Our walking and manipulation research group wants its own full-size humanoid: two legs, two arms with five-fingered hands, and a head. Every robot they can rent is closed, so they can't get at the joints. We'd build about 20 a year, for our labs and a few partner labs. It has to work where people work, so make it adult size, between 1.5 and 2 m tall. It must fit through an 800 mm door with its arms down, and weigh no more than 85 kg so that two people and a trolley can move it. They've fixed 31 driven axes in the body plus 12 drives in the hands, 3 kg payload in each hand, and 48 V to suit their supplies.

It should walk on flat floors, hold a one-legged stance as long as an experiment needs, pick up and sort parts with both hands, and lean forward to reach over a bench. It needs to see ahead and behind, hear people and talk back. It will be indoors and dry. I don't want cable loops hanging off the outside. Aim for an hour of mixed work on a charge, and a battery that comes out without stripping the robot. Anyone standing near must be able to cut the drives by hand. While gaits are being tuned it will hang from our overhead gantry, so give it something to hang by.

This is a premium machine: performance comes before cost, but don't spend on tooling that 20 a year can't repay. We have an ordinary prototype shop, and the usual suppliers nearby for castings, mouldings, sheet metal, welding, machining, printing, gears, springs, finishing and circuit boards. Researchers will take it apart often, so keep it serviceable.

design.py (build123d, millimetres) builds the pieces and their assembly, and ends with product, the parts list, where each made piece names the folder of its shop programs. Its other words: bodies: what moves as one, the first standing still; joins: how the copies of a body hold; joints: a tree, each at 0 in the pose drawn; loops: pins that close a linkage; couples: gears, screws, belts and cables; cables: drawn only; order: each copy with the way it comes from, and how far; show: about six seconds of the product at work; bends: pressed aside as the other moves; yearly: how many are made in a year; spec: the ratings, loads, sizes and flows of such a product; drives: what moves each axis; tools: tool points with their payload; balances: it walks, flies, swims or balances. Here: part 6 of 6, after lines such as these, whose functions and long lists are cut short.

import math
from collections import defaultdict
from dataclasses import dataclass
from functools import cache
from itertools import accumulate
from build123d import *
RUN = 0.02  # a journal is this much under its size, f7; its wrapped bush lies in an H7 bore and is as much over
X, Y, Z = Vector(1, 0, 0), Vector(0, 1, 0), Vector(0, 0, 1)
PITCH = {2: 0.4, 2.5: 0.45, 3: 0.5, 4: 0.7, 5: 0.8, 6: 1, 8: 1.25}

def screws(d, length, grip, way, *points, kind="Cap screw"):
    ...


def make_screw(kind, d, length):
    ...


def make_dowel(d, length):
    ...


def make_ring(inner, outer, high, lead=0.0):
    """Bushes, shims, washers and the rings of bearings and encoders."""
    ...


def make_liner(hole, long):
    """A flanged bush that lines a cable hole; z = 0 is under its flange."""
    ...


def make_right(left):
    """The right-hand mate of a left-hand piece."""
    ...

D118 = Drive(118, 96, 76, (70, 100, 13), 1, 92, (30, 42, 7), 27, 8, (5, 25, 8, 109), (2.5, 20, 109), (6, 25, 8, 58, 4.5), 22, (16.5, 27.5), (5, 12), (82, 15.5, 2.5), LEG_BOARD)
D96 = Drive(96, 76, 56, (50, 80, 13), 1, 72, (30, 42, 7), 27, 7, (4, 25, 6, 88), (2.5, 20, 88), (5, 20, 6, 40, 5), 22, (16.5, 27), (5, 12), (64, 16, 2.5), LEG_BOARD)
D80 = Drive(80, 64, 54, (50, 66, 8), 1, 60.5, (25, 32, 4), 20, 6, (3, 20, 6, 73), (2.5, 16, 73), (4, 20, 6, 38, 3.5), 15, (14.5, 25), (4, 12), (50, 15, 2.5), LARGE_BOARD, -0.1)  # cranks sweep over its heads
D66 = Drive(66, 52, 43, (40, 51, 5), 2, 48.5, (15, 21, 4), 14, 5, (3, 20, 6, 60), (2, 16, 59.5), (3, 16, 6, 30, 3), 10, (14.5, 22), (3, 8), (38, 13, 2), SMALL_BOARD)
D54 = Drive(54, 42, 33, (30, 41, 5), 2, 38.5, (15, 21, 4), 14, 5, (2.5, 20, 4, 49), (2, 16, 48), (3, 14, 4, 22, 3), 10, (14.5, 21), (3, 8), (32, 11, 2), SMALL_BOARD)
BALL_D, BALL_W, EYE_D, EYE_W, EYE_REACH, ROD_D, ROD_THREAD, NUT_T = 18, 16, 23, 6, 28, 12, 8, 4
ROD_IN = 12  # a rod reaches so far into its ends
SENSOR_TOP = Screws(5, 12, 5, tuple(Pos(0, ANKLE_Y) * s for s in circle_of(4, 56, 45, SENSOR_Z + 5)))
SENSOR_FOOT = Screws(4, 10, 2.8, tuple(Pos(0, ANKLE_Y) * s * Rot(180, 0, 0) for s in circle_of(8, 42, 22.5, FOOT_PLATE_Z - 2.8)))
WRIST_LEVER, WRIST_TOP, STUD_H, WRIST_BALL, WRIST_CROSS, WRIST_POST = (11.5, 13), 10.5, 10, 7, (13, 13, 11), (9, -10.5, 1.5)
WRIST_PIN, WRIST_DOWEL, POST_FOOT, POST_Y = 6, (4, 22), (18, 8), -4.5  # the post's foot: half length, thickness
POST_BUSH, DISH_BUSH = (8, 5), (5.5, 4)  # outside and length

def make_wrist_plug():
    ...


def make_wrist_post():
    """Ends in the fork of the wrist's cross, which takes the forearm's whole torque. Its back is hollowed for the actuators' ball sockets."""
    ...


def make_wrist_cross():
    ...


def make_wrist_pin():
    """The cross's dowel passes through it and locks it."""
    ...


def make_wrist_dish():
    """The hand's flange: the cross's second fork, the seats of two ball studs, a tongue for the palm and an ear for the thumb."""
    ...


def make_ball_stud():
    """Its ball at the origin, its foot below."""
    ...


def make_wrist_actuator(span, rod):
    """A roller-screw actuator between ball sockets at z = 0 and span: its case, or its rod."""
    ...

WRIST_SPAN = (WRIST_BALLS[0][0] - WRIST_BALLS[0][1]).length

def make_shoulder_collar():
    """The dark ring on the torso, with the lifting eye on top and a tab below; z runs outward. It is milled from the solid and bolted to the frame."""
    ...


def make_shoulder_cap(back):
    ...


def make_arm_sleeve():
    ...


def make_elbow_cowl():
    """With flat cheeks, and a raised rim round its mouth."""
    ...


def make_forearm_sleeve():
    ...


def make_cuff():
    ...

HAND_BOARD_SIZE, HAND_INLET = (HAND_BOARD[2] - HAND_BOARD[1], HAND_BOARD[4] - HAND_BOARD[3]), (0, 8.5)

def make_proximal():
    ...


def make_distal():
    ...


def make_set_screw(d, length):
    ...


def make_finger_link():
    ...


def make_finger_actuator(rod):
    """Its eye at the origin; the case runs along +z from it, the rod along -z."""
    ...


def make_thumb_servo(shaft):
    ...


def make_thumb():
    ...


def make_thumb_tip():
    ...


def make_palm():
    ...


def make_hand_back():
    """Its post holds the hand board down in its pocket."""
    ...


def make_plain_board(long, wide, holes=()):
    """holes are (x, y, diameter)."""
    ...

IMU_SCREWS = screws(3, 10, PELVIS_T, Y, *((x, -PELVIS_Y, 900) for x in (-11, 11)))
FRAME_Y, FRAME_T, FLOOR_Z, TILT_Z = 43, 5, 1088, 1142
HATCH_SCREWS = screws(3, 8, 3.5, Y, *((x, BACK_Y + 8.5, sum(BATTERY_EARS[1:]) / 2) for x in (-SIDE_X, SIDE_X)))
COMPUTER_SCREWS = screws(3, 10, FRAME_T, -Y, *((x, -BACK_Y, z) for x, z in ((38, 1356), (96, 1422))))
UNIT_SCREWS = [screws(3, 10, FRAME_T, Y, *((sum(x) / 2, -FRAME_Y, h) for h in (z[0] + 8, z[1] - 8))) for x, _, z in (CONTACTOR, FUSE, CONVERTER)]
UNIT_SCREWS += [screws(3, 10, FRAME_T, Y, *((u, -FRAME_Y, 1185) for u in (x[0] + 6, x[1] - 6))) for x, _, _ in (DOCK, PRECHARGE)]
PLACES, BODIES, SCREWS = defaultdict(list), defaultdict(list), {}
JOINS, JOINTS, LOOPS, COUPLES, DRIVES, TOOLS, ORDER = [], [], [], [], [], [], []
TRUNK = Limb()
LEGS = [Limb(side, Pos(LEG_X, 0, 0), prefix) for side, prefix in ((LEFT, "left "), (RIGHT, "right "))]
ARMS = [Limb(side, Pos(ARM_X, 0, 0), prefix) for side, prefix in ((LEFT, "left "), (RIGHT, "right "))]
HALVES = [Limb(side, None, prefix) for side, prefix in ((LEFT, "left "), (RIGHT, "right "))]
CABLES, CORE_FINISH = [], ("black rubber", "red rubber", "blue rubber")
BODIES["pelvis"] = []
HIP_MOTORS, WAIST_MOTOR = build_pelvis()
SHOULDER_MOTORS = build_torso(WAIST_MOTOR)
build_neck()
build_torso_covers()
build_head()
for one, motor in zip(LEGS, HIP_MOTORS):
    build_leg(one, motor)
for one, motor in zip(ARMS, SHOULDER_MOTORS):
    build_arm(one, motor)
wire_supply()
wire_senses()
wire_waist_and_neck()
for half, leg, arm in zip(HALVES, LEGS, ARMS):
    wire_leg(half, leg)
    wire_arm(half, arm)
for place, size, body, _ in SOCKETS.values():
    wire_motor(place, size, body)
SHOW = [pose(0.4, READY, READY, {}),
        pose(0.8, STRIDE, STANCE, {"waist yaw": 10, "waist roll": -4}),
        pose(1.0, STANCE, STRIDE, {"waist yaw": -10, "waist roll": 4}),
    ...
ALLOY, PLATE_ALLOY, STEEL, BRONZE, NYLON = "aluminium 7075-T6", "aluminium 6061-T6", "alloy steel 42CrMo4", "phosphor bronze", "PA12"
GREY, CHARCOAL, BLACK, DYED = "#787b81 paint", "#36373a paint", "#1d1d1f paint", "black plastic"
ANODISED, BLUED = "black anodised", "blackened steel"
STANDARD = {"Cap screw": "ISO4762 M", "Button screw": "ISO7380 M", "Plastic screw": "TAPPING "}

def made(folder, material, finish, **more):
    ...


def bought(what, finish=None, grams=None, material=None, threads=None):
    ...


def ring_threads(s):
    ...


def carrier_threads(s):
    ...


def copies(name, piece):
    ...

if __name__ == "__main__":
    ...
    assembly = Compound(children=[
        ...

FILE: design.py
        *copies("Wrist plug", make_wrist_plug()),  # Wrist plug
        *copies("Wrist post left", make_wrist_post()),  # Wrist post left
        *copies("Wrist post right", make_right(make_wrist_post())),  # Wrist post right
        *copies("Wrist dish left", make_wrist_dish()),  # Wrist dish left
        *copies("Wrist dish right", make_right(make_wrist_dish())),  # Wrist dish right
        *copies("Wrist cross", make_wrist_cross()),  # Wrist cross
        *copies("Wrist pin", make_wrist_pin()),  # Wrist pin
        *copies("Dowel 4x22", make_dowel(WRIST_DOWEL[0] - RUN, WRIST_DOWEL[1])),  # Dowel 4x22
        *copies("Wrist post bush", make_ring(WRIST_PIN + RUN, *POST_BUSH, 0.3)),  # Wrist post bush
        *copies("Wrist dish bush", make_ring(WRIST_DOWEL[0] + RUN, *DISH_BUSH, 0.2)),  # Wrist dish bush
        *copies("Wrist actuator", make_wrist_actuator(WRIST_SPAN, False)),  # Wrist actuator
        *copies("Wrist actuator rod", make_wrist_actuator(WRIST_SPAN, True)),  # Wrist actuator rod
        *copies("Ball stud", make_ball_stud()),  # Ball stud
        *copies("Cable liner 12x18", make_liner(12, 18)),  # Cable liner 12x18
        *copies("Cable liner 12x14", make_liner(12, 14)),  # Cable liner 12x14
        *copies("Cable liner 7x5", make_liner(7, 5)),  # Cable liner 7x5
        *copies("Shoulder collar left", make_shoulder_collar()),  # Shoulder collar left
        *copies("Shoulder collar right", make_right(make_shoulder_collar())),  # Shoulder collar right
        *copies("Shoulder cap front left", make_shoulder_cap(False)),  # Shoulder cap front left
        *copies("Shoulder cap front right", make_right(make_shoulder_cap(False))),  # Shoulder cap front right
        *copies("Shoulder cap back left", make_shoulder_cap(True)),  # Shoulder cap back left
        *copies("Shoulder cap back right", make_right(make_shoulder_cap(True))),  # Shoulder cap back right
        *copies("Arm sleeve", make_arm_sleeve()),  # Arm sleeve
        *copies("Elbow cowl", make_elbow_cowl()),  # Elbow cowl
        *copies("Forearm sleeve", make_forearm_sleeve()),  # Forearm sleeve
        *copies("Cuff left", make_cuff()),  # Cuff left
        *copies("Cuff right", make_right(make_cuff())),  # Cuff right
        *copies("Palm left", make_palm()),  # Palm left
        *copies("Palm right", make_right(make_palm())),  # Palm right
        *copies("Hand back left", make_hand_back()),  # Hand back left
        *copies("Hand back right", make_right(make_hand_back())),  # Hand back right
        *copies("Proximal phalanx", make_proximal()),  # Proximal phalanx
        *copies("Distal phalanx", make_distal()),  # Distal phalanx
        *copies("Thumb", make_thumb()),  # Thumb
        *copies("Thumb tip", make_thumb_tip()),  # Thumb tip
        *copies("Finger link", make_finger_link()),  # Finger link
        *copies("Hand board", make_plain_board(*HAND_BOARD_SIZE)),  # Hand board
        *copies("Finger actuator", make_finger_actuator(False)),  # Finger actuator
        *copies("Finger actuator rod", make_finger_actuator(True)),  # Finger actuator rod
        *copies("Set screw M3x4", make_set_screw(3, 4)),  # Set screw M3x4
        *copies("Thumb servo", make_thumb_servo(False)),  # Thumb servo
        *copies("Thumb servo shaft", make_thumb_servo(True)),  # Thumb servo shaft
        *copies("Button screw M3x10", make_screw(*SCREWS["Button screw M3x10"])),  # Button screw M3x10
        *copies("Button screw M3x8", make_screw(*SCREWS["Button screw M3x8"])),  # Button screw M3x8
        *copies("Button screw M4x10", make_screw(*SCREWS["Button screw M4x10"])),  # Button screw M4x10
        *copies("Button screw M8x16", make_screw(*SCREWS["Button screw M8x16"])),  # Button screw M8x16
        *copies("Button screw M8x25", make_screw(*SCREWS["Button screw M8x25"])),  # Button screw M8x25
        *copies("Cap screw M2.5x10", make_screw(*SCREWS["Cap screw M2.5x10"])),  # Cap screw M2.5x10
        *copies("Cap screw M2.5x16", make_screw(*SCREWS["Cap screw M2.5x16"])),  # Cap screw M2.5x16
        *copies("Cap screw M2.5x20", make_screw(*SCREWS["Cap screw M2.5x20"])),  # Cap screw M2.5x20
        *copies("Cap screw M2.5x6", make_screw(*SCREWS["Cap screw M2.5x6"])),  # Cap screw M2.5x6
        *copies("Cap screw M2.5x8", make_screw(*SCREWS["Cap screw M2.5x8"])),  # Cap screw M2.5x8
        *copies("Cap screw M2x16", make_screw(*SCREWS["Cap screw M2x16"])),  # Cap screw M2x16
        *copies("Cap screw M3x10", make_screw(*SCREWS["Cap screw M3x10"])),  # Cap screw M3x10
        *copies("Cap screw M3x14", make_screw(*SCREWS["Cap screw M3x14"])),  # Cap screw M3x14
        *copies("Cap screw M3x16", make_screw(*SCREWS["Cap screw M3x16"])),  # Cap screw M3x16
        *copies("Cap screw M3x20", make_screw(*SCREWS["Cap screw M3x20"])),  # Cap screw M3x20
        *copies("Cap screw M3x8", make_screw(*SCREWS["Cap screw M3x8"])),  # Cap screw M3x8
        *copies("Cap screw M4x10", make_screw(*SCREWS["Cap screw M4x10"])),  # Cap screw M4x10
        *copies("Cap screw M4x12", make_screw(*SCREWS["Cap screw M4x12"])),  # Cap screw M4x12
        *copies("Cap screw M4x14", make_screw(*SCREWS["Cap screw M4x14"])),  # Cap screw M4x14
        *copies("Cap screw M4x16", make_screw(*SCREWS["Cap screw M4x16"])),  # Cap screw M4x16
        *copies("Cap screw M4x20", make_screw(*SCREWS["Cap screw M4x20"])),  # Cap screw M4x20
        *copies("Cap screw M4x25", make_screw(*SCREWS["Cap screw M4x25"])),  # Cap screw M4x25
        *copies("Cap screw M4x8", make_screw(*SCREWS["Cap screw M4x8"])),  # Cap screw M4x8
        *copies("Cap screw M5x10", make_screw(*SCREWS["Cap screw M5x10"])),  # Cap screw M5x10
        *copies("Cap screw M5x12", make_screw(*SCREWS["Cap screw M5x12"])),  # Cap screw M5x12
        *copies("Cap screw M5x20", make_screw(*SCREWS["Cap screw M5x20"])),  # Cap screw M5x20
        *copies("Cap screw M5x25", make_screw(*SCREWS["Cap screw M5x25"])),  # Cap screw M5x25
        *copies("Cap screw M6x25", make_screw(*SCREWS["Cap screw M6x25"])),  # Cap screw M6x25
        *copies("Cap screw M8x16", make_screw(*SCREWS["Cap screw M8x16"])),  # Cap screw M8x16
        *copies("Plastic screw 2.2x9.5", make_screw(*SCREWS["Plastic screw 2.2x9.5"])),  # Plastic screw 2.2x9.5
        *copies("Plastic screw 2.9x13", make_screw(*SCREWS["Plastic screw 2.9x13"])),  # Plastic screw 2.9x13
        *copies("Plastic screw 2.9x19", make_screw(*SCREWS["Plastic screw 2.9x19"])),  # Plastic screw 2.9x19
        *copies("Plastic screw 2.9x22", make_screw(*SCREWS["Plastic screw 2.9x22"])),  # Plastic screw 2.9x22
        *copies("Plastic screw 2.9x25", make_screw(*SCREWS["Plastic screw 2.9x25"])),  # Plastic screw 2.9x25
        *copies("Plastic screw 2.9x9.5", make_screw(*SCREWS["Plastic screw 2.9x9.5"])),  # Plastic screw 2.9x9.5
    ])

product = {
    "name": "Full-size bipedal humanoid robot",
    "yearly": 20,
    "pieces": {
        "Housing 118": made("housing_118", ALLOY, ANODISED),
        "Seal ring 118": made("seal_ring_118", ALLOY, ANODISED),
        "Output flange 118": made("output_flange_118", STEEL, BLUED),
        "Rotor shaft 118": made("rotor_shaft_118", STEEL, BLUED),
        "Shield 118": made("shield_118", PLATE_ALLOY, ANODISED),
        "Crossed roller 118 outer ring": bought("crossed roller bearing RB7013UU 70x100x13, sealed", "steel", 200),
        "Crossed roller 118 inner ring": bought("crossed roller bearing RB7013UU 70x100x13, sealed", "steel", 150),
        "Lip seal 118": bought("rotary lip seal 76x82x3", "black rubber", 2, "rubber NBR"),
        "Stator 118": bought("frameless brushless motor 113 x 15.5 mm, 48 V, 2.1 N m rated, 6.5 N m peak at 70 A, 5200 rpm, with winding thermistor", "copper", 480),
        "Rotor 118": bought("frameless brushless motor 113 x 15.5 mm, 48 V, 2.1 N m rated, 6.5 N m peak at 70 A, 5200 rpm, with winding thermistor", "steel", 190),
        "Housing 96": made("housing_96", ALLOY, ANODISED),
        "Seal ring 96": made("seal_ring_96", ALLOY, ANODISED),
        "Output flange 96": made("output_flange_96", STEEL, BLUED),
        "Rotor shaft 96": made("rotor_shaft_96", STEEL, BLUED),
        "Shield 96": made("shield_96", PLATE_ALLOY, ANODISED),
        "Crossed roller 96 outer ring": bought("crossed roller bearing RB5013UU 50x80x13, sealed", "steel", 160),
        "Crossed roller 96 inner ring": bought("crossed roller bearing RB5013UU 50x80x13, sealed", "steel", 110),
        "Lip seal 96": bought("rotary lip seal 56x62x3", "black rubber", 2, "rubber NBR"),
        "Stator 96": bought("frameless brushless motor 91 x 16 mm, 48 V, 1.4 N m rated, 4.2 N m peak at 52 A, 5900 rpm, with winding thermistor", "copper", 330),
        "Rotor 96": bought("frameless brushless motor 91 x 16 mm, 48 V, 1.4 N m rated, 4.2 N m peak at 52 A, 5900 rpm, with winding thermistor", "steel", 130),
        "Housing 80": made("housing_80", ALLOY, ANODISED),
        "Seal ring 80": made("seal_ring_80", ALLOY, ANODISED),
        "Output flange 80": made("output_flange_80", STEEL, BLUED),
        "Rotor shaft 80": made("rotor_shaft_80", STEEL, BLUED),
        "Shield 80": made("shield_80", PLATE_ALLOY, ANODISED),
        "Crossed roller 80 outer ring": bought("crossed roller bearing RA5008UU 50x66x8, sealed", "steel", 38),
        "Crossed roller 80 inner ring": bought("crossed roller bearing RA5008UU 50x66x8, sealed", "steel", 32),
        "Lip seal 80": bought("rotary lip seal 54x60x3", "black rubber", 2, "rubber NBR"),
        "Stator 80": bought("frameless brushless motor 75 mm, 48 V, 2.2 N m peak, with winding thermistor", "copper", 215),
        "Rotor 80": bought("frameless brushless motor 75 mm, 48 V, 2.2 N m peak, with winding thermistor", "steel", 85),
        "Housing 66": made("housing_66", ALLOY, ANODISED),
        "Seal ring 66": made("seal_ring_66", ALLOY, ANODISED),
        "Output flange 66": made("output_flange_66", STEEL, BLUED),
        "Rotor shaft 66": made("rotor_shaft_66", STEEL, BLUED),
        "Shield 66": made("shield_66", PLATE_ALLOY, ANODISED),
        "Crossed roller 66 outer ring": bought("crossed roller bearing CRBT405A 40x51x5, matched pair", "steel", 15),
        "Crossed roller 66 inner ring": bought("crossed roller bearing CRBT405A 40x51x5, matched pair", "steel", 12),
        "Lip seal 66": bought("rotary lip seal 43x49x3", "black rubber", 2, "rubber NBR"),
        "Stator 66": bought("frameless brushless motor 61 mm, 48 V, 0.8 N m peak, with winding thermistor", "copper", 135),
        "Rotor 66": bought("frameless brushless motor 61 mm, 48 V, 0.8 N m peak, with winding thermistor", "steel", 50),
        "Housing 54": made("housing_54", ALLOY, ANODISED),
        "Seal ring 54": made("seal_ring_54", ALLOY, ANODISED),
        "Output flange 54": made("output_flange_54", STEEL, BLUED),
        "Rotor shaft 54": made("rotor_shaft_54", STEEL, BLUED),
        "Shield 54": made("shield_54", PLATE_ALLOY, ANODISED),
        "Crossed roller 54 outer ring": bought("crossed roller bearing CRBT305A 30x41x5, matched pair", "steel", 12),
        "Crossed roller 54 inner ring": bought("crossed roller bearing CRBT305A 30x41x5, matched pair", "steel", 9),
        "Lip seal 54": bought("rotary lip seal 33x39x3", "black rubber", 2, "rubber NBR"),
        "Stator 54": bought("frameless brushless motor 49 mm, 48 V, 0.3 N m peak, with winding thermistor", "copper", 75),
        "Rotor 54": bought("frameless brushless motor 49 mm, 48 V, 0.3 N m peak, with winding thermistor", "steel", 30),
        "Cycloidal reducer 118 i59 ring": bought("one-stage cycloidal reducer 59:1, 118 mm, two discs, component set with carrier and flanged ring", "blackened steel", 370, None, ring_threads(D118)),
        "Cycloidal reducer 118 i59 output": bought("one-stage cycloidal reducer 59:1, 118 mm, two discs, component set with carrier and flanged ring", "steel", 520, None, carrier_threads(D118)),
        "Cycloidal reducer 118 i59 input": bought("one-stage cycloidal reducer 59:1, 118 mm, two discs, component set with carrier and flanged ring", "steel", 30),
        "Cycloidal reducer 96 i59 ring": bought("one-stage cycloidal reducer 59:1, 96 mm, two discs, component set with carrier and flanged ring", "blackened steel", 260, None, ring_threads(D96)),
        "Cycloidal reducer 96 i59 output": bought("one-stage cycloidal reducer 59:1, 96 mm, two discs, component set with carrier and flanged ring", "steel", 290, None, carrier_threads(D96)),
        "Cycloidal reducer 96 i59 input": bought("one-stage cycloidal reducer 59:1, 96 mm, two discs, component set with carrier and flanged ring", "steel", 28),
        "Cycloidal reducer 96 i85 ring": bought("one-stage cycloidal reducer 85:1, 96 mm, two discs, component set with carrier and flanged ring", "blackened steel", 260, None, ring_threads(D96)),
        "Cycloidal reducer 96 i85 output": bought("one-stage cycloidal reducer 85:1, 96 mm, two discs, component set with carrier and flanged ring", "steel", 290, None, carrier_threads(D96)),
        "Cycloidal reducer 96 i85 input": bought("one-stage cycloidal reducer 85:1, 96 mm, two discs, component set with carrier and flanged ring", "steel", 28),
        "Cycloidal reducer 80 i36 ring": bought("one-stage cycloidal reducer 36:1, 80 mm, two discs, component set with carrier and flanged ring", "blackened steel", 160, None, ring_threads(D80)),
        "Cycloidal reducer 80 i36 output": bought("one-stage cycloidal reducer 36:1, 80 mm, two discs, component set with carrier and flanged ring", "steel", 215, None, carrier_threads(D80)),
        "Cycloidal reducer 80 i36 input": bought("one-stage cycloidal reducer 36:1, 80 mm, two discs, component set with carrier and flanged ring", "steel", 28),
        "Strain wave reducer 80 ring": bought("strain wave reducer 100:1, 80 mm, component set with carrier and flanged ring", "blackened steel", 165, None, ring_threads(D80)),
        "Strain wave reducer 80 output": bought("strain wave reducer 100:1, 80 mm, component set with carrier and flanged ring", "steel", 110, None, carrier_threads(D80)),
        "Strain wave reducer 80 input": bought("strain wave reducer 100:1, 80 mm, component set with carrier and flanged ring", "steel", 55),
        "Strain wave reducer 66 ring": bought("strain wave reducer 100:1, 66 mm, component set with carrier and flanged ring", "blackened steel", 105, None, ring_threads(D66)),
        "Strain wave reducer 66 output": bought("strain wave reducer 100:1, 66 mm, component set with carrier and flanged ring", "steel", 75, None, carrier_threads(D66)),
        "Strain wave reducer 66 input": bought("strain wave reducer 100:1, 66 mm, component set with carrier and flanged ring", "steel", 35),
        "Strain wave reducer 54 ring": bought("strain wave reducer 100:1, 54 mm, component set with carrier and flanged ring", "blackened steel", 65, None, ring_threads(D54)),
        "Strain wave reducer 54 output": bought("strain wave reducer 100:1, 54 mm, component set with carrier and flanged ring", "steel", 42, None, carrier_threads(D54)),
        "Strain wave reducer 54 input": bought("strain wave reducer 100:1, 54 mm, component set with carrier and flanged ring", "steel", 18),
        "Ball bearing 30x42 outer ring": bought("thin-section ball bearing 6806-2RS 30x42x7", "steel", 16.5),
        "Ball bearing 30x42 inner ring": bought("thin-section ball bearing 6806-2RS 30x42x7", "steel", 8.5),
        "Wave washer 42": bought("wave washer for a 42 mm bearing seat, 1.6 high free, 20 N at 0.8", "steel", 0.3),
        "Inner seal 27": bought("rotary lip seal 27x33x3", "black rubber", 1, "rubber FKM"),
        "Motor encoder ring 30": bought("magnetic encoder ring, 19 bit, 7 pole pairs, bore 30", "dark grey plastic", 8.2),
        "Output encoder ring 24": bought("magnetic encoder ring, 19 bit, nonius of 15 and 16 pole pairs, bore 24", "dark grey plastic", 4),
        "Ball bearing 25x32 outer ring": bought("thin-section ball bearing 6705-2RS 25x32x4", "steel", 4.8),
        "Ball bearing 25x32 inner ring": bought("thin-section ball bearing 6705-2RS 25x32x4", "steel", 2.2),
        "Wave washer 32": bought("wave washer for a 32 mm bearing seat, 1.6 high free, 20 N at 0.8", "steel", 0.3),
        "Inner seal 20": bought("rotary lip seal 20x26x3", "black rubber", 0.8, "rubber FKM"),
        "Motor encoder ring 25": bought("magnetic encoder ring, 19 bit, 7 pole pairs, bore 25", "dark grey plastic", 7),
        "Output encoder ring 17": bought("magnetic encoder ring, 19 bit, nonius of 15 and 16 pole pairs, bore 17", "dark grey plastic", 3.2),
        "Ball bearing 15x21 outer ring": bought("thin-section ball bearing 6702-2RS 15x21x4", "steel", 2.6),
        "Ball bearing 15x21 inner ring": bought("thin-section ball bearing 6702-2RS 15x21x4", "steel", 1.1),
        "Wave washer 21": bought("wave washer for a 21 mm bearing seat, 1.6 high free, 20 N at 0.8", "steel", 0.3),
        "Inner seal 14": bought("rotary lip seal 14x20x3", "black rubber", 0.6, "rubber FKM"),
        "Motor encoder ring 15": bought("magnetic encoder ring, 19 bit, 7 pole pairs, bore 15", "dark grey plastic", 5.5),
        "Output encoder ring 12": bought("magnetic encoder ring, 19 bit, nonius of 15 and 16 pole pairs, bore 12", "dark grey plastic", 2.3),
        "Driver board 68": made("driver_board_68", "FR4", "green plastic"),
        "Drive socket 68": bought("keyed power and bus connector 2+2 with XT60 contacts, 45 A, 60 A peak", "yellow plastic", 7),
        "Drive cover 68": made("drive_cover_68", NYLON, DYED),
        "Driver board 64": made("driver_board_64", "FR4", "green plastic"),
        "Drive socket 64": bought("keyed power and bus connector XT30 (2+2), 15 A, 30 A peak", "yellow plastic", 2),
        "Drive cover 64": made("drive_cover_64", NYLON, DYED),
        "Driver board 47": made("driver_board_47", "FR4", "green plastic"),
        "Drive socket 47": bought("keyed power and bus connector 2+2 with latch, 15 A, 25 A peak", "yellow plastic", 2),
        "Lead fuse 3 A": bought("sleeved in-line fuse 3 A 125 V", "black plastic", 0.4),
        "Lead fuse 15 A": bought("sleeved in-line fuse 15 A 125 V, slow", "black plastic", 0.4),
        "Hard pin 4x12": bought("hardened parallel pin ISO 8734 4 m6 x 12", "steel", 1.2),
        "Hard pin 4x10": bought("hardened parallel pin ISO 8734 4 m6 x 10", "steel", 1.0),
        "Hard pin 5x12": bought("hardened parallel pin ISO 8734 5 m6 x 12", "steel", 1.8),
        "Hard pin 6x20": bought("hardened parallel pin ISO 8734 6 m6 x 20", "steel", 4.4),
        "Drive cover 47": made("drive_cover_47", NYLON, DYED),
        "Hard pin 3x8": bought("hardened parallel pin ISO 8734 3 m6 x 8", "steel", 0.4),
        "Dowel 4x10": bought("ISO2338 4x10"),
        "Dowel 3x8": bought("ISO2338 3x8"),
        "Hip plate": made("hip_plate", ALLOY, ANODISED),
        "Pelvis plate": made("pelvis_plate", ALLOY, ANODISED),
        "Waist deck": made("waist_deck", ALLOY, ANODISED),
        "Hip bracket": made("hip_bracket", ALLOY, ANODISED),
        "Hip yoke": made("hip_yoke", ALLOY, ANODISED),
        "Thigh head left": made("thigh_head_left", ALLOY, ANODISED),
        "Thigh head right": made("thigh_head_right", ALLOY, ANODISED),
        "Thigh frame left": made("thigh_frame_left", ALLOY, ANODISED),
        "Thigh frame right": made("thigh_frame_right", ALLOY, ANODISED),
        "Shin frame left": made("shin_frame_left", ALLOY, ANODISED),
        "Shin frame right": made("shin_frame_right", ALLOY, ANODISED),
        "Knee crank": made("knee_crank", ALLOY, ANODISED),
        "Knee link": made("knee_link", ALLOY, ANODISED),
        "Crank": made("crank", ALLOY, ANODISED),
        "Link pin": made("link_pin", STEEL, BLUED),
        "Link stud": made("link_stud", STEEL, BLUED),
        "Knee axle": made("knee_axle", STEEL, BLUED),
        "Pitch pin": made("pitch_pin", STEEL, BLUED),
        "Ankle rod upper": made("ankle_rod_upper", STEEL, BLUED),
        "Ankle rod lower": made("ankle_rod_lower", STEEL, BLUED),
        "Ankle cross": made("ankle_cross", BRONZE, "bronze"),
        "Ankle block": made("ankle_block", ALLOY, ANODISED),
        "Foot plate left": made("foot_plate_left", ALLOY, ANODISED),
        "Foot plate right": made("foot_plate_right", ALLOY, ANODISED),
        "Sole left": made("sole_left", "rubber NR", "black rubber"),
        "Sole right": made("sole_right", "rubber NR", "black rubber"),
        "Foot cover left": made("foot_cover_left", NYLON, CHARCOAL),
        "Foot cover right": made("foot_cover_right", NYLON, CHARCOAL),
        "Force sensor": bought("six-axis force and torque sensor 70 x 19, 5 kN, 250 N m, with overload stops", "steel", 380, None, SENSOR_TOP.listed(8.5) + SENSOR_FOOT.listed(8.5)),
        "Knee bearing outer ring": bought("needle roller bearing 20x32x20 with a wide inner ring", "steel", 46),
        "Knee bearing inner ring": bought("needle roller bearing 20x32x20 with a wide inner ring", "steel", 19),
        "Thrust washer": bought("PTFE-lined thrust washer 25x40x0.8", "bronze", 4),
        "Knee washer": bought("wide washer ISO 7093 M8", "steel", 6),
        "Link bush": bought("wrapped PTFE-lined plain bush 22x25x10", "bronze", 8),
        "Pitch bush": bought("wrapped PTFE-lined plain bush 16x18x8", "bronze", 3),
        "Roll bush": bought("wrapped PTFE-lined plain bush 10x12x10", "bronze", 2.5),
        "Roll pin": bought("hardened and ground pivot pin 10 f7 x 50, with set-screw flat and M5 pulling thread", "steel", 29),
        "Set screw M6x12": bought("ISO4026 M6x12", "blackened steel"),
        "Lock nut": bought("ISO4035 M8", "blackened steel"),
        "Rod end": bought("high-misalignment rod end, bore 8, M8 female", "blackened steel", 17, None, [{"male": False, "d": ROD_THREAD, "pitch": PITCH[ROD_THREAD], "from": (0, 0, EYE_REACH), "to": (0, 0, EYE_REACH - ROD_IN - 2)}]),
        "Rod end ball": bought("high-misalignment rod end, bore 8, M8 female", "steel", 14),
        "Cable clip 6": bought("self-adhesive nylon clip for a 6 mm cable", "black plastic", 0.3),
        "Cable clip 2.5": bought("self-adhesive nylon clip for a 2.5 mm cable", "black plastic", 0.3),
        "Hip cowl left": made("hip_cowl_left", NYLON, CHARCOAL),
        "Hip cowl right": made("hip_cowl_right", NYLON, CHARCOAL),
        "Hip dome": made("hip_dome", NYLON, GREY),
        "Hip back": made("hip_back", NYLON, GREY),
        "Thigh cover left": made("thigh_cover_left", NYLON, GREY),
        "Thigh cover right": made("thigh_cover_right", NYLON, GREY),
        "Thigh wrap": made("thigh_wrap", NYLON, GREY),
        "Thigh inner panel left": made("thigh_inner_panel_left", NYLON, GREY),
        "Thigh inner panel right": made("thigh_inner_panel_right", NYLON, GREY),
        "Thigh outer panel left": made("thigh_outer_panel_left", NYLON, GREY),
        "Thigh outer panel right": made("thigh_outer_panel_right", NYLON, GREY),
        "Shin cover": made("shin_cover", NYLON, GREY),
        "Shin guard": made("shin_guard", NYLON, GREY),
        "Calf cover": made("calf_cover", NYLON, GREY),
        "Waist link": made("waist_link", ALLOY, ANODISED),
        "Torso floor": made("torso_floor", ALLOY, ANODISED),
        "Neck deck": made("neck_deck", ALLOY, ANODISED),
        "Neck bracket": made("neck_bracket", ALLOY, ANODISED),
        "Head arm": made("head_arm", ALLOY, ANODISED),
        "Shoulder plate": made("shoulder_plate", ALLOY, ANODISED),
        "Tilt plate left": made("tilt_plate_left", ALLOY, ANODISED),
        "Tilt plate right": made("tilt_plate_right", ALLOY, ANODISED),
        "Waist cross": made("waist_cross", ALLOY, ANODISED),
        "Front plate": made("front_plate", PLATE_ALLOY, "aluminium"),
        "Back plate": made("back_plate", PLATE_ALLOY, "aluminium"),
        "Side plate": made("side_plate", PLATE_ALLOY, ANODISED),
        "Waist rod": made("waist_rod", STEEL, BLUED),
        "Waist bush": bought("wrapped PTFE-lined plain bush 12x14x12", "bronze", 3.5),
        "Dowel 10x20": bought("hardened and ground pivot pin 10 f7 x 20", "steel", 12),
        "Dowel 12x30": bought("hardened and ground pivot pin 12 f7 x 30", "steel", 26),
        "Knurled pin 2x8": bought("ground stainless hinge pin 2 h6 x 8, knurled at one end", "steel", 0.2),
        "Knurled pin 2x10": bought("ground stainless hinge pin 2 h6 x 10, knurled at one end", "steel", 0.2),
        "Knurled pin 2x16": bought("ground stainless hinge pin 2 h6 x 16, knurled at one end", "steel", 0.4),
        "Knurled pin 3x12": bought("ground stainless hinge pin 3 h6 x 12, knurled at one end", "steel", 0.7),
        "Knurled pin 3x16": bought("ground stainless hinge pin 3 h6 x 16, knurled at one end", "steel", 0.9),
        "Knurled pin 3x39": bought("ground stainless hinge pin 3 h6 x 39, pointed, knurled at the other end", "steel", 2.1),
        "Knurled pin 2x38": bought("ground stainless hinge pin 2 h6 x 38, pointed, knurled at the other end", "steel", 0.9),
        "Knurled pin 2x39": bought("ground stainless hinge pin 2 h6 x 39, pointed, knurled at the other end", "steel", 0.9),
        "Contactor": bought("DC contactor 48 V 150 A, coil 12 V, with mirror contact", "black plastic", 150, None, UNIT_SCREWS[0].listed(7)),
        "Fuse holder": bought("two-way fuse holder, 58 V, with an 80 A and a 7.5 A fuse", "black plastic", 45, None, UNIT_SCREWS[1].listed(7)),
        "Converter": bought("DC-DC converter 48 V to 12 V, 200 W", "black plastic", 70, None, UNIT_SCREWS[2].listed(7)),
        "Perception computer": bought("GPU computer module with heat sink, fan and radio, 12 V 40 W", "aluminium", 480, None, COMPUTER_SCREWS.listed(7)),
        "Motion computer": bought("real-time computer with six bus ports, heat sink and fan, 12 V 20 W", "aluminium", 420, None, screws(3, 10, FRAME_T, -Y, *((-s.position.X, s.position.Y, s.position.Z) for s in COMPUTER_SCREWS.seats)).listed(7)),
        "Inertial unit": bought("inertial measurement unit, six axes, 48 V bus", "aluminium", 18, None, IMU_SCREWS.listed(6)),
        "Battery": bought("lithium-ion battery pack 13S4P 48 V 0.9 kWh, 80 A, 120 A peak, with protection circuit, thermistors, grip and blind-mate socket", "dark grey plastic", 6000, None, HATCH_SCREWS.listed(5)),
        "Battery dock": bought("blind-mate battery connector in a floating bracket, two poles of 120 A and six of 7 A", "black plastic", 40, None, UNIT_SCREWS[3].listed(7)),
        "Precharge unit": bought("precharge unit 60 V: resistor 10 ohm 25 W with solid-state relay", "aluminium", 20, None, UNIT_SCREWS[4].listed(7)),
        "Brake resistor": bought("aluminium-housed braking resistor 2.5 ohm, 100 W, 2.5 kJ pulse, with thermal fuse and leads", "aluminium", 115),
        "Cable guide": made("cable_guide", NYLON, DYED),
        "Sleeve clip": bought("nylon P-clip for an 8 mm cable, M3", "black plastic", 0.8),
        "Spacer": bought("nylon spacer 3.2x6x4", "white plastic", 0.1),
        "Power board": made("power_board", "FR4", "green plastic"),
        "Power socket": bought("keyed power and bus connector XT30 (2+2), 15 A, 30 A peak", "yellow plastic", 2),
        "Battery socket": bought("keyed battery connector QS8, 110 A, 180 A peak", "black plastic", 22),
        "Bus socket": bought("keyed latching connector, 20 poles, 3 A each", "black plastic", 3),
        "Leg socket": bought("keyed power and bus connector 2+2 with XT60 contacts, 45 A, 60 A peak", "yellow plastic", 7),
        "Switchgear socket": bought("keyed latching connector, eight poles, 2 A each", "black plastic", 0.8),
        "Supply socket": bought("keyed connector XT30, upright, 15 A, 30 A peak", "yellow plastic", 2),
        "Signal socket": bought("keyed latching connector, two poles, 10 A", "black plastic", 0.6),
        "Pelvis shield": made("pelvis_shield", NYLON, GREY),
        "Pelvis back left": made("pelvis_back_left", NYLON, GREY),
        "Pelvis back right": made("pelvis_back_right", NYLON, GREY),
        "Breast panel": made("breast_panel", NYLON, GREY),
        "Belly panel": made("belly_panel", NYLON, GREY),
        "Back panel": made("back_panel", NYLON, GREY),
        "Battery hatch": made("battery_hatch", NYLON, GREY),
        "Flank left": made("flank_left", NYLON, GREY),
        "Flank right": made("flank_right", NYLON, GREY),
        "Back corner left": made("back_corner_left", NYLON, GREY),
        "Back corner right": made("back_corner_right", NYLON, GREY),
        "Shoulder front left": made("shoulder_front_left", NYLON, GREY),
        "Shoulder front right": made("shoulder_front_right", NYLON, GREY),
        "Shoulder back left": made("shoulder_back_left", NYLON, GREY),
        "Shoulder back right": made("shoulder_back_right", NYLON, GREY),
        "Ledge": made("ledge", NYLON, GREY),
        "Belly window": made("belly_window", "acrylic", "#141416 plastic"),
        "Chest pod": made("chest_pod", NYLON, BLACK),
        "Side insert left": made("side_insert_left", NYLON, CHARCOAL),
        "Side insert right": made("side_insert_right", NYLON, CHARCOAL),
        "Fan": bought("fan 60 x 15, 12 V 2 W", "black plastic", 28),
        "Depth camera": bought("depth camera with three imagers, USB 5 V 2 W", "black plastic", 55),
        "Camera": bought("global-shutter camera module with lens, USB 5 V 1 W", "black plastic", 12),
        "Range sensor": bought("time-of-flight imager, 5 V 0.2 W", "black plastic", 1),
        "Chest lens": bought("tinted glass dome 40, wall 1.2, without power", "#26282c plastic", 5, "glass"),
        "Eye lens": bought("coated glass dome 28, wall 1.2, without power", "#55585e plastic", 2.2, "glass"),
        "Stop button": bought("emergency stop button 16 mm, two NC contacts, 24 V 3 A", "red plastic", 20, None, [{"male": True, "d": 16, "pitch": 1, "from": (0, 0, 0), "to": (0, 0, -22)}]),
        "Main switch": bought("latching push switch 16 mm, 60 V 1 A", "steel", 12, None, [{"male": True, "d": 16, "pitch": 1, "from": (0, 0, 0), "to": (0, 0, -20)}]),
        "Charge socket": bought("keyed panel socket GX16, two poles, 125 V 7 A", "steel", 10, None, [{"male": True, "d": 16, "pitch": 1, "from": (0, 0, 0), "to": (0, 0, -20)}]),
        "Button nut": bought("panel nut M16x1", "black plastic", 1, None, [{"male": False, "d": 16, "pitch": 1, "from": (0, 0, 0), "to": (0, 0, 3)}]),
        "Speaker": bought("speaker 36 mm with USB amplifier, 5 V 3 W", "black plastic", 22),
        "Microphone array": bought("array of four microphones with USB hub, 5 V 0.5 W", "green plastic", 8),
        "Neck cover": made("neck_cover", "silicone", "#303134 rubber"),
        "Camera carrier": made("camera_carrier", NYLON, DYED),
        "Jaw": made("jaw", NYLON, CHARCOAL),
        "Crown": made("crown", NYLON, CHARCOAL),
        "Eye barrel": made("eye_barrel", PLATE_ALLOY, ANODISED),
        "Shoulder bracket": made("shoulder_bracket", ALLOY, ANODISED),
        "Shoulder knuckle": made("shoulder_knuckle", ALLOY, ANODISED),
        "Elbow bracket left": made("elbow_bracket_left", ALLOY, ANODISED),
        "Elbow bracket right": made("elbow_bracket_right", ALLOY, ANODISED),
        "Elbow knuckle left": made("elbow_knuckle_left", ALLOY, GREY),
        "Elbow knuckle right": made("elbow_knuckle_right", ALLOY, GREY),
        "Arm barrel": made("arm_barrel", ALLOY, ANODISED),
        "Forearm barrel": made("forearm_barrel", ALLOY, ANODISED),
        "Wrist plug": made("wrist_plug", ALLOY, ANODISED),
        "Wrist post left": made("wrist_post_left", ALLOY, ANODISED),
        "Wrist post right": made("wrist_post_right", ALLOY, ANODISED),
        "Wrist dish left": made("wrist_dish_left", ALLOY, ANODISED),
        "Wrist dish right": made("wrist_dish_right", ALLOY, ANODISED),
        "Wrist cross": made("wrist_cross", BRONZE, "bronze"),
        "Wrist pin": made("wrist_pin", STEEL, BLUED),
        "Dowel 4x22": bought("hardened and ground pivot pin 4 f7 x 22", "steel", 2.1),
        "Wrist post bush": bought("wrapped PTFE-lined plain bush 6x8x5", "bronze", 0.8),
        "Wrist dish bush": bought("wrapped PTFE-lined plain bush 4x5.5x4", "bronze", 0.3),
        "Wrist actuator": bought("linear roller screw actuator with driver and ball studs, 48 V, 350 N, stroke 20", "blackened steel", 70),
        "Wrist actuator rod": bought("linear roller screw actuator with driver and ball studs, 48 V, 350 N, stroke 20", "blackened steel", 10),

        "Ball stud": bought("linear roller screw actuator with driver and ball studs, 48 V, 350 N, stroke 20", "blackened steel", 2, None, [{"male": False, "d": 2.5, "pitch": PITCH[2.5], "from": (0, 0, -STUD_H), "to": (0, 0, 4.6 - STUD_H)}]),
        "Cable liner 12x18": bought("flanged nylon cable grommet 12 x 18", "black plastic", 0.4),
        "Cable liner 12x14": bought("flanged nylon cable grommet 12 x 14", "black plastic", 0.4),
        "Cable liner 7x5": bought("flanged nylon cable grommet 7 x 5", "black plastic", 0.4),
        "Shoulder collar left": made("shoulder_collar_left", ALLOY, ANODISED),
        "Shoulder collar right": made("shoulder_collar_right", ALLOY, ANODISED),
        "Shoulder cap front left": made("shoulder_cap_front_left", NYLON, GREY),
        "Shoulder cap front right": made("shoulder_cap_front_right", NYLON, GREY),
        "Shoulder cap back left": made("shoulder_cap_back_left", NYLON, GREY),
        "Shoulder cap back right": made("shoulder_cap_back_right", NYLON, GREY),
        "Arm sleeve": made("arm_sleeve", NYLON, GREY),
        "Elbow cowl": made("elbow_cowl", NYLON, GREY),
        "Forearm sleeve": made("forearm_sleeve", NYLON, GREY),
        "Cuff left": made("cuff_left", NYLON, GREY),
        "Cuff right": made("cuff_right", NYLON, GREY),
        "Palm left": made("palm_left", NYLON, DYED),
        "Palm right": made("palm_right", NYLON, DYED),
        "Hand back left": made("hand_back_left", NYLON, "#66686c paint"),
        "Hand back right": made("hand_back_right", NYLON, "#66686c paint"),
        "Proximal phalanx": made("proximal_phalanx", NYLON, DYED),
        "Distal phalanx": made("distal_phalanx", NYLON, DYED),
        "Thumb": made("thumb", NYLON, DYED),
        "Thumb tip": made("thumb_tip", NYLON, DYED),
        "Finger link": made("finger_link", ALLOY, ANODISED),
        "Hand board": made("hand_board", "FR4", "green plastic"),
        "Finger actuator": bought("micro linear lead screw actuator with driver, 12 V, 180 N, stroke 10, self-locking", "aluminium", 17),
        "Finger actuator rod": bought("micro linear lead screw actuator with driver, 12 V, 180 N, stroke 10, self-locking", "steel", 1.6),
        "Set screw M3x4": bought("ISO4026 M3x4", "blackened steel"),
        "Thumb servo": bought("micro servo with worm gearing 13 x 29, 12 V, 1 N m", "aluminium", 16),
        "Thumb servo shaft": bought("micro servo with worm gearing 13 x 29, 12 V, 1 N m", "steel", 1.7),
        **{name: bought(f"{STANDARD[kind]}{d:g}x{length:g}", BLUED) for name, (kind, d, length) in SCREWS.items()},
    },
    "bodies": BODIES,
    # Screws in metal are of class 12.9 (button heads 10.9) and set with thread-locker.
    "joins": JOINS,
    "joints": JOINTS,
    "loops": LOOPS,
    "couples": COUPLES,
    "drives": DRIVES,
    "tools": TOOLS,
    "balances": True,
    # 48 V, battery, 80 A and 120 A peak, through its dock: the main switch wakes its protection circuit, which also takes the charge socket's 5 A.
    #   Through a 7.5 A fuse to the converter; through an 80 A fuse and the contactor to the power board with its six fused chains.
    #   The precharge unit lies across the contactor, and fills the drivers' capacitors through 10 ohm before it closes.
    #   The power board's brake chopper lives on the bus itself: from 58.1 V down to 56.6 V it switches the 2.5 ohm resistor across it, 23 A and 1.3 kW,
    #   so braking energy has a sink when the contactor is open or the pack is full (54.6 V), and the drivers stay under their 60 V.
    #   Each chain is 48 V, ground and a CAN pair, from socket to socket of the driver boards. A driver board feeds its own motor
    #   through the shield, and reads its two encoder rings and the winding's thermistor. No joint has a brake.
    #   legs, 40 A each and 60 A peak: hip pitch, hip roll, hip yaw, knee; after a 15 A fuse both ankle motors; after a 3 A fuse the force sensor
    #   arms, 15 A each: shoulder pitch, shoulder roll, arm yaw, elbow, forearm roll; after a 3 A fuse both wrist actuators and the hand board
    #   waist, 15 A: left and right tilt motor, yaw; after a 3 A fuse the inertial unit.  neck, 5 A: yaw, pitch
    # 12 V, converter, 16 A, over the power board: both computers, both fans, and through the stop timer the contactor's coil and the
    #   precharge relay, each with a switch that the motion computer works. Both stop buttons lie in series in the
    #   timer's loop, the chest's by way of the switchgear lead; 2 s after the loop opens, the timer cuts all drives. If the contactor's mirror
    #   contact then tells of a weld, the computer turns the battery off by its shut-off line.
    #   The motion computer's cable has 20 cores: 12 V, ground twice, the six CAN pairs, enable, precharge, stop sense, weld sense, battery off.
    # 12 V, hand board, 3 A: four finger actuators, thumb servo and thumb actuator, each with its own driver and its own lead of 12 V, ground and the CAN pair.
    # 5 V, perception computer, 3 A by USB: chest camera, range sensor, both depth cameras, speaker, microphones and, over their hub, the eyes.
    "cables": CABLES,
    "order": ORDER,
    "show": SHOW,
    "bends": [["Neck cover-1", "Jaw-1"], ["Neck cover-1", "Head arm-1"]],
    "spec": {"grams": 75000, "volts": 48},
}
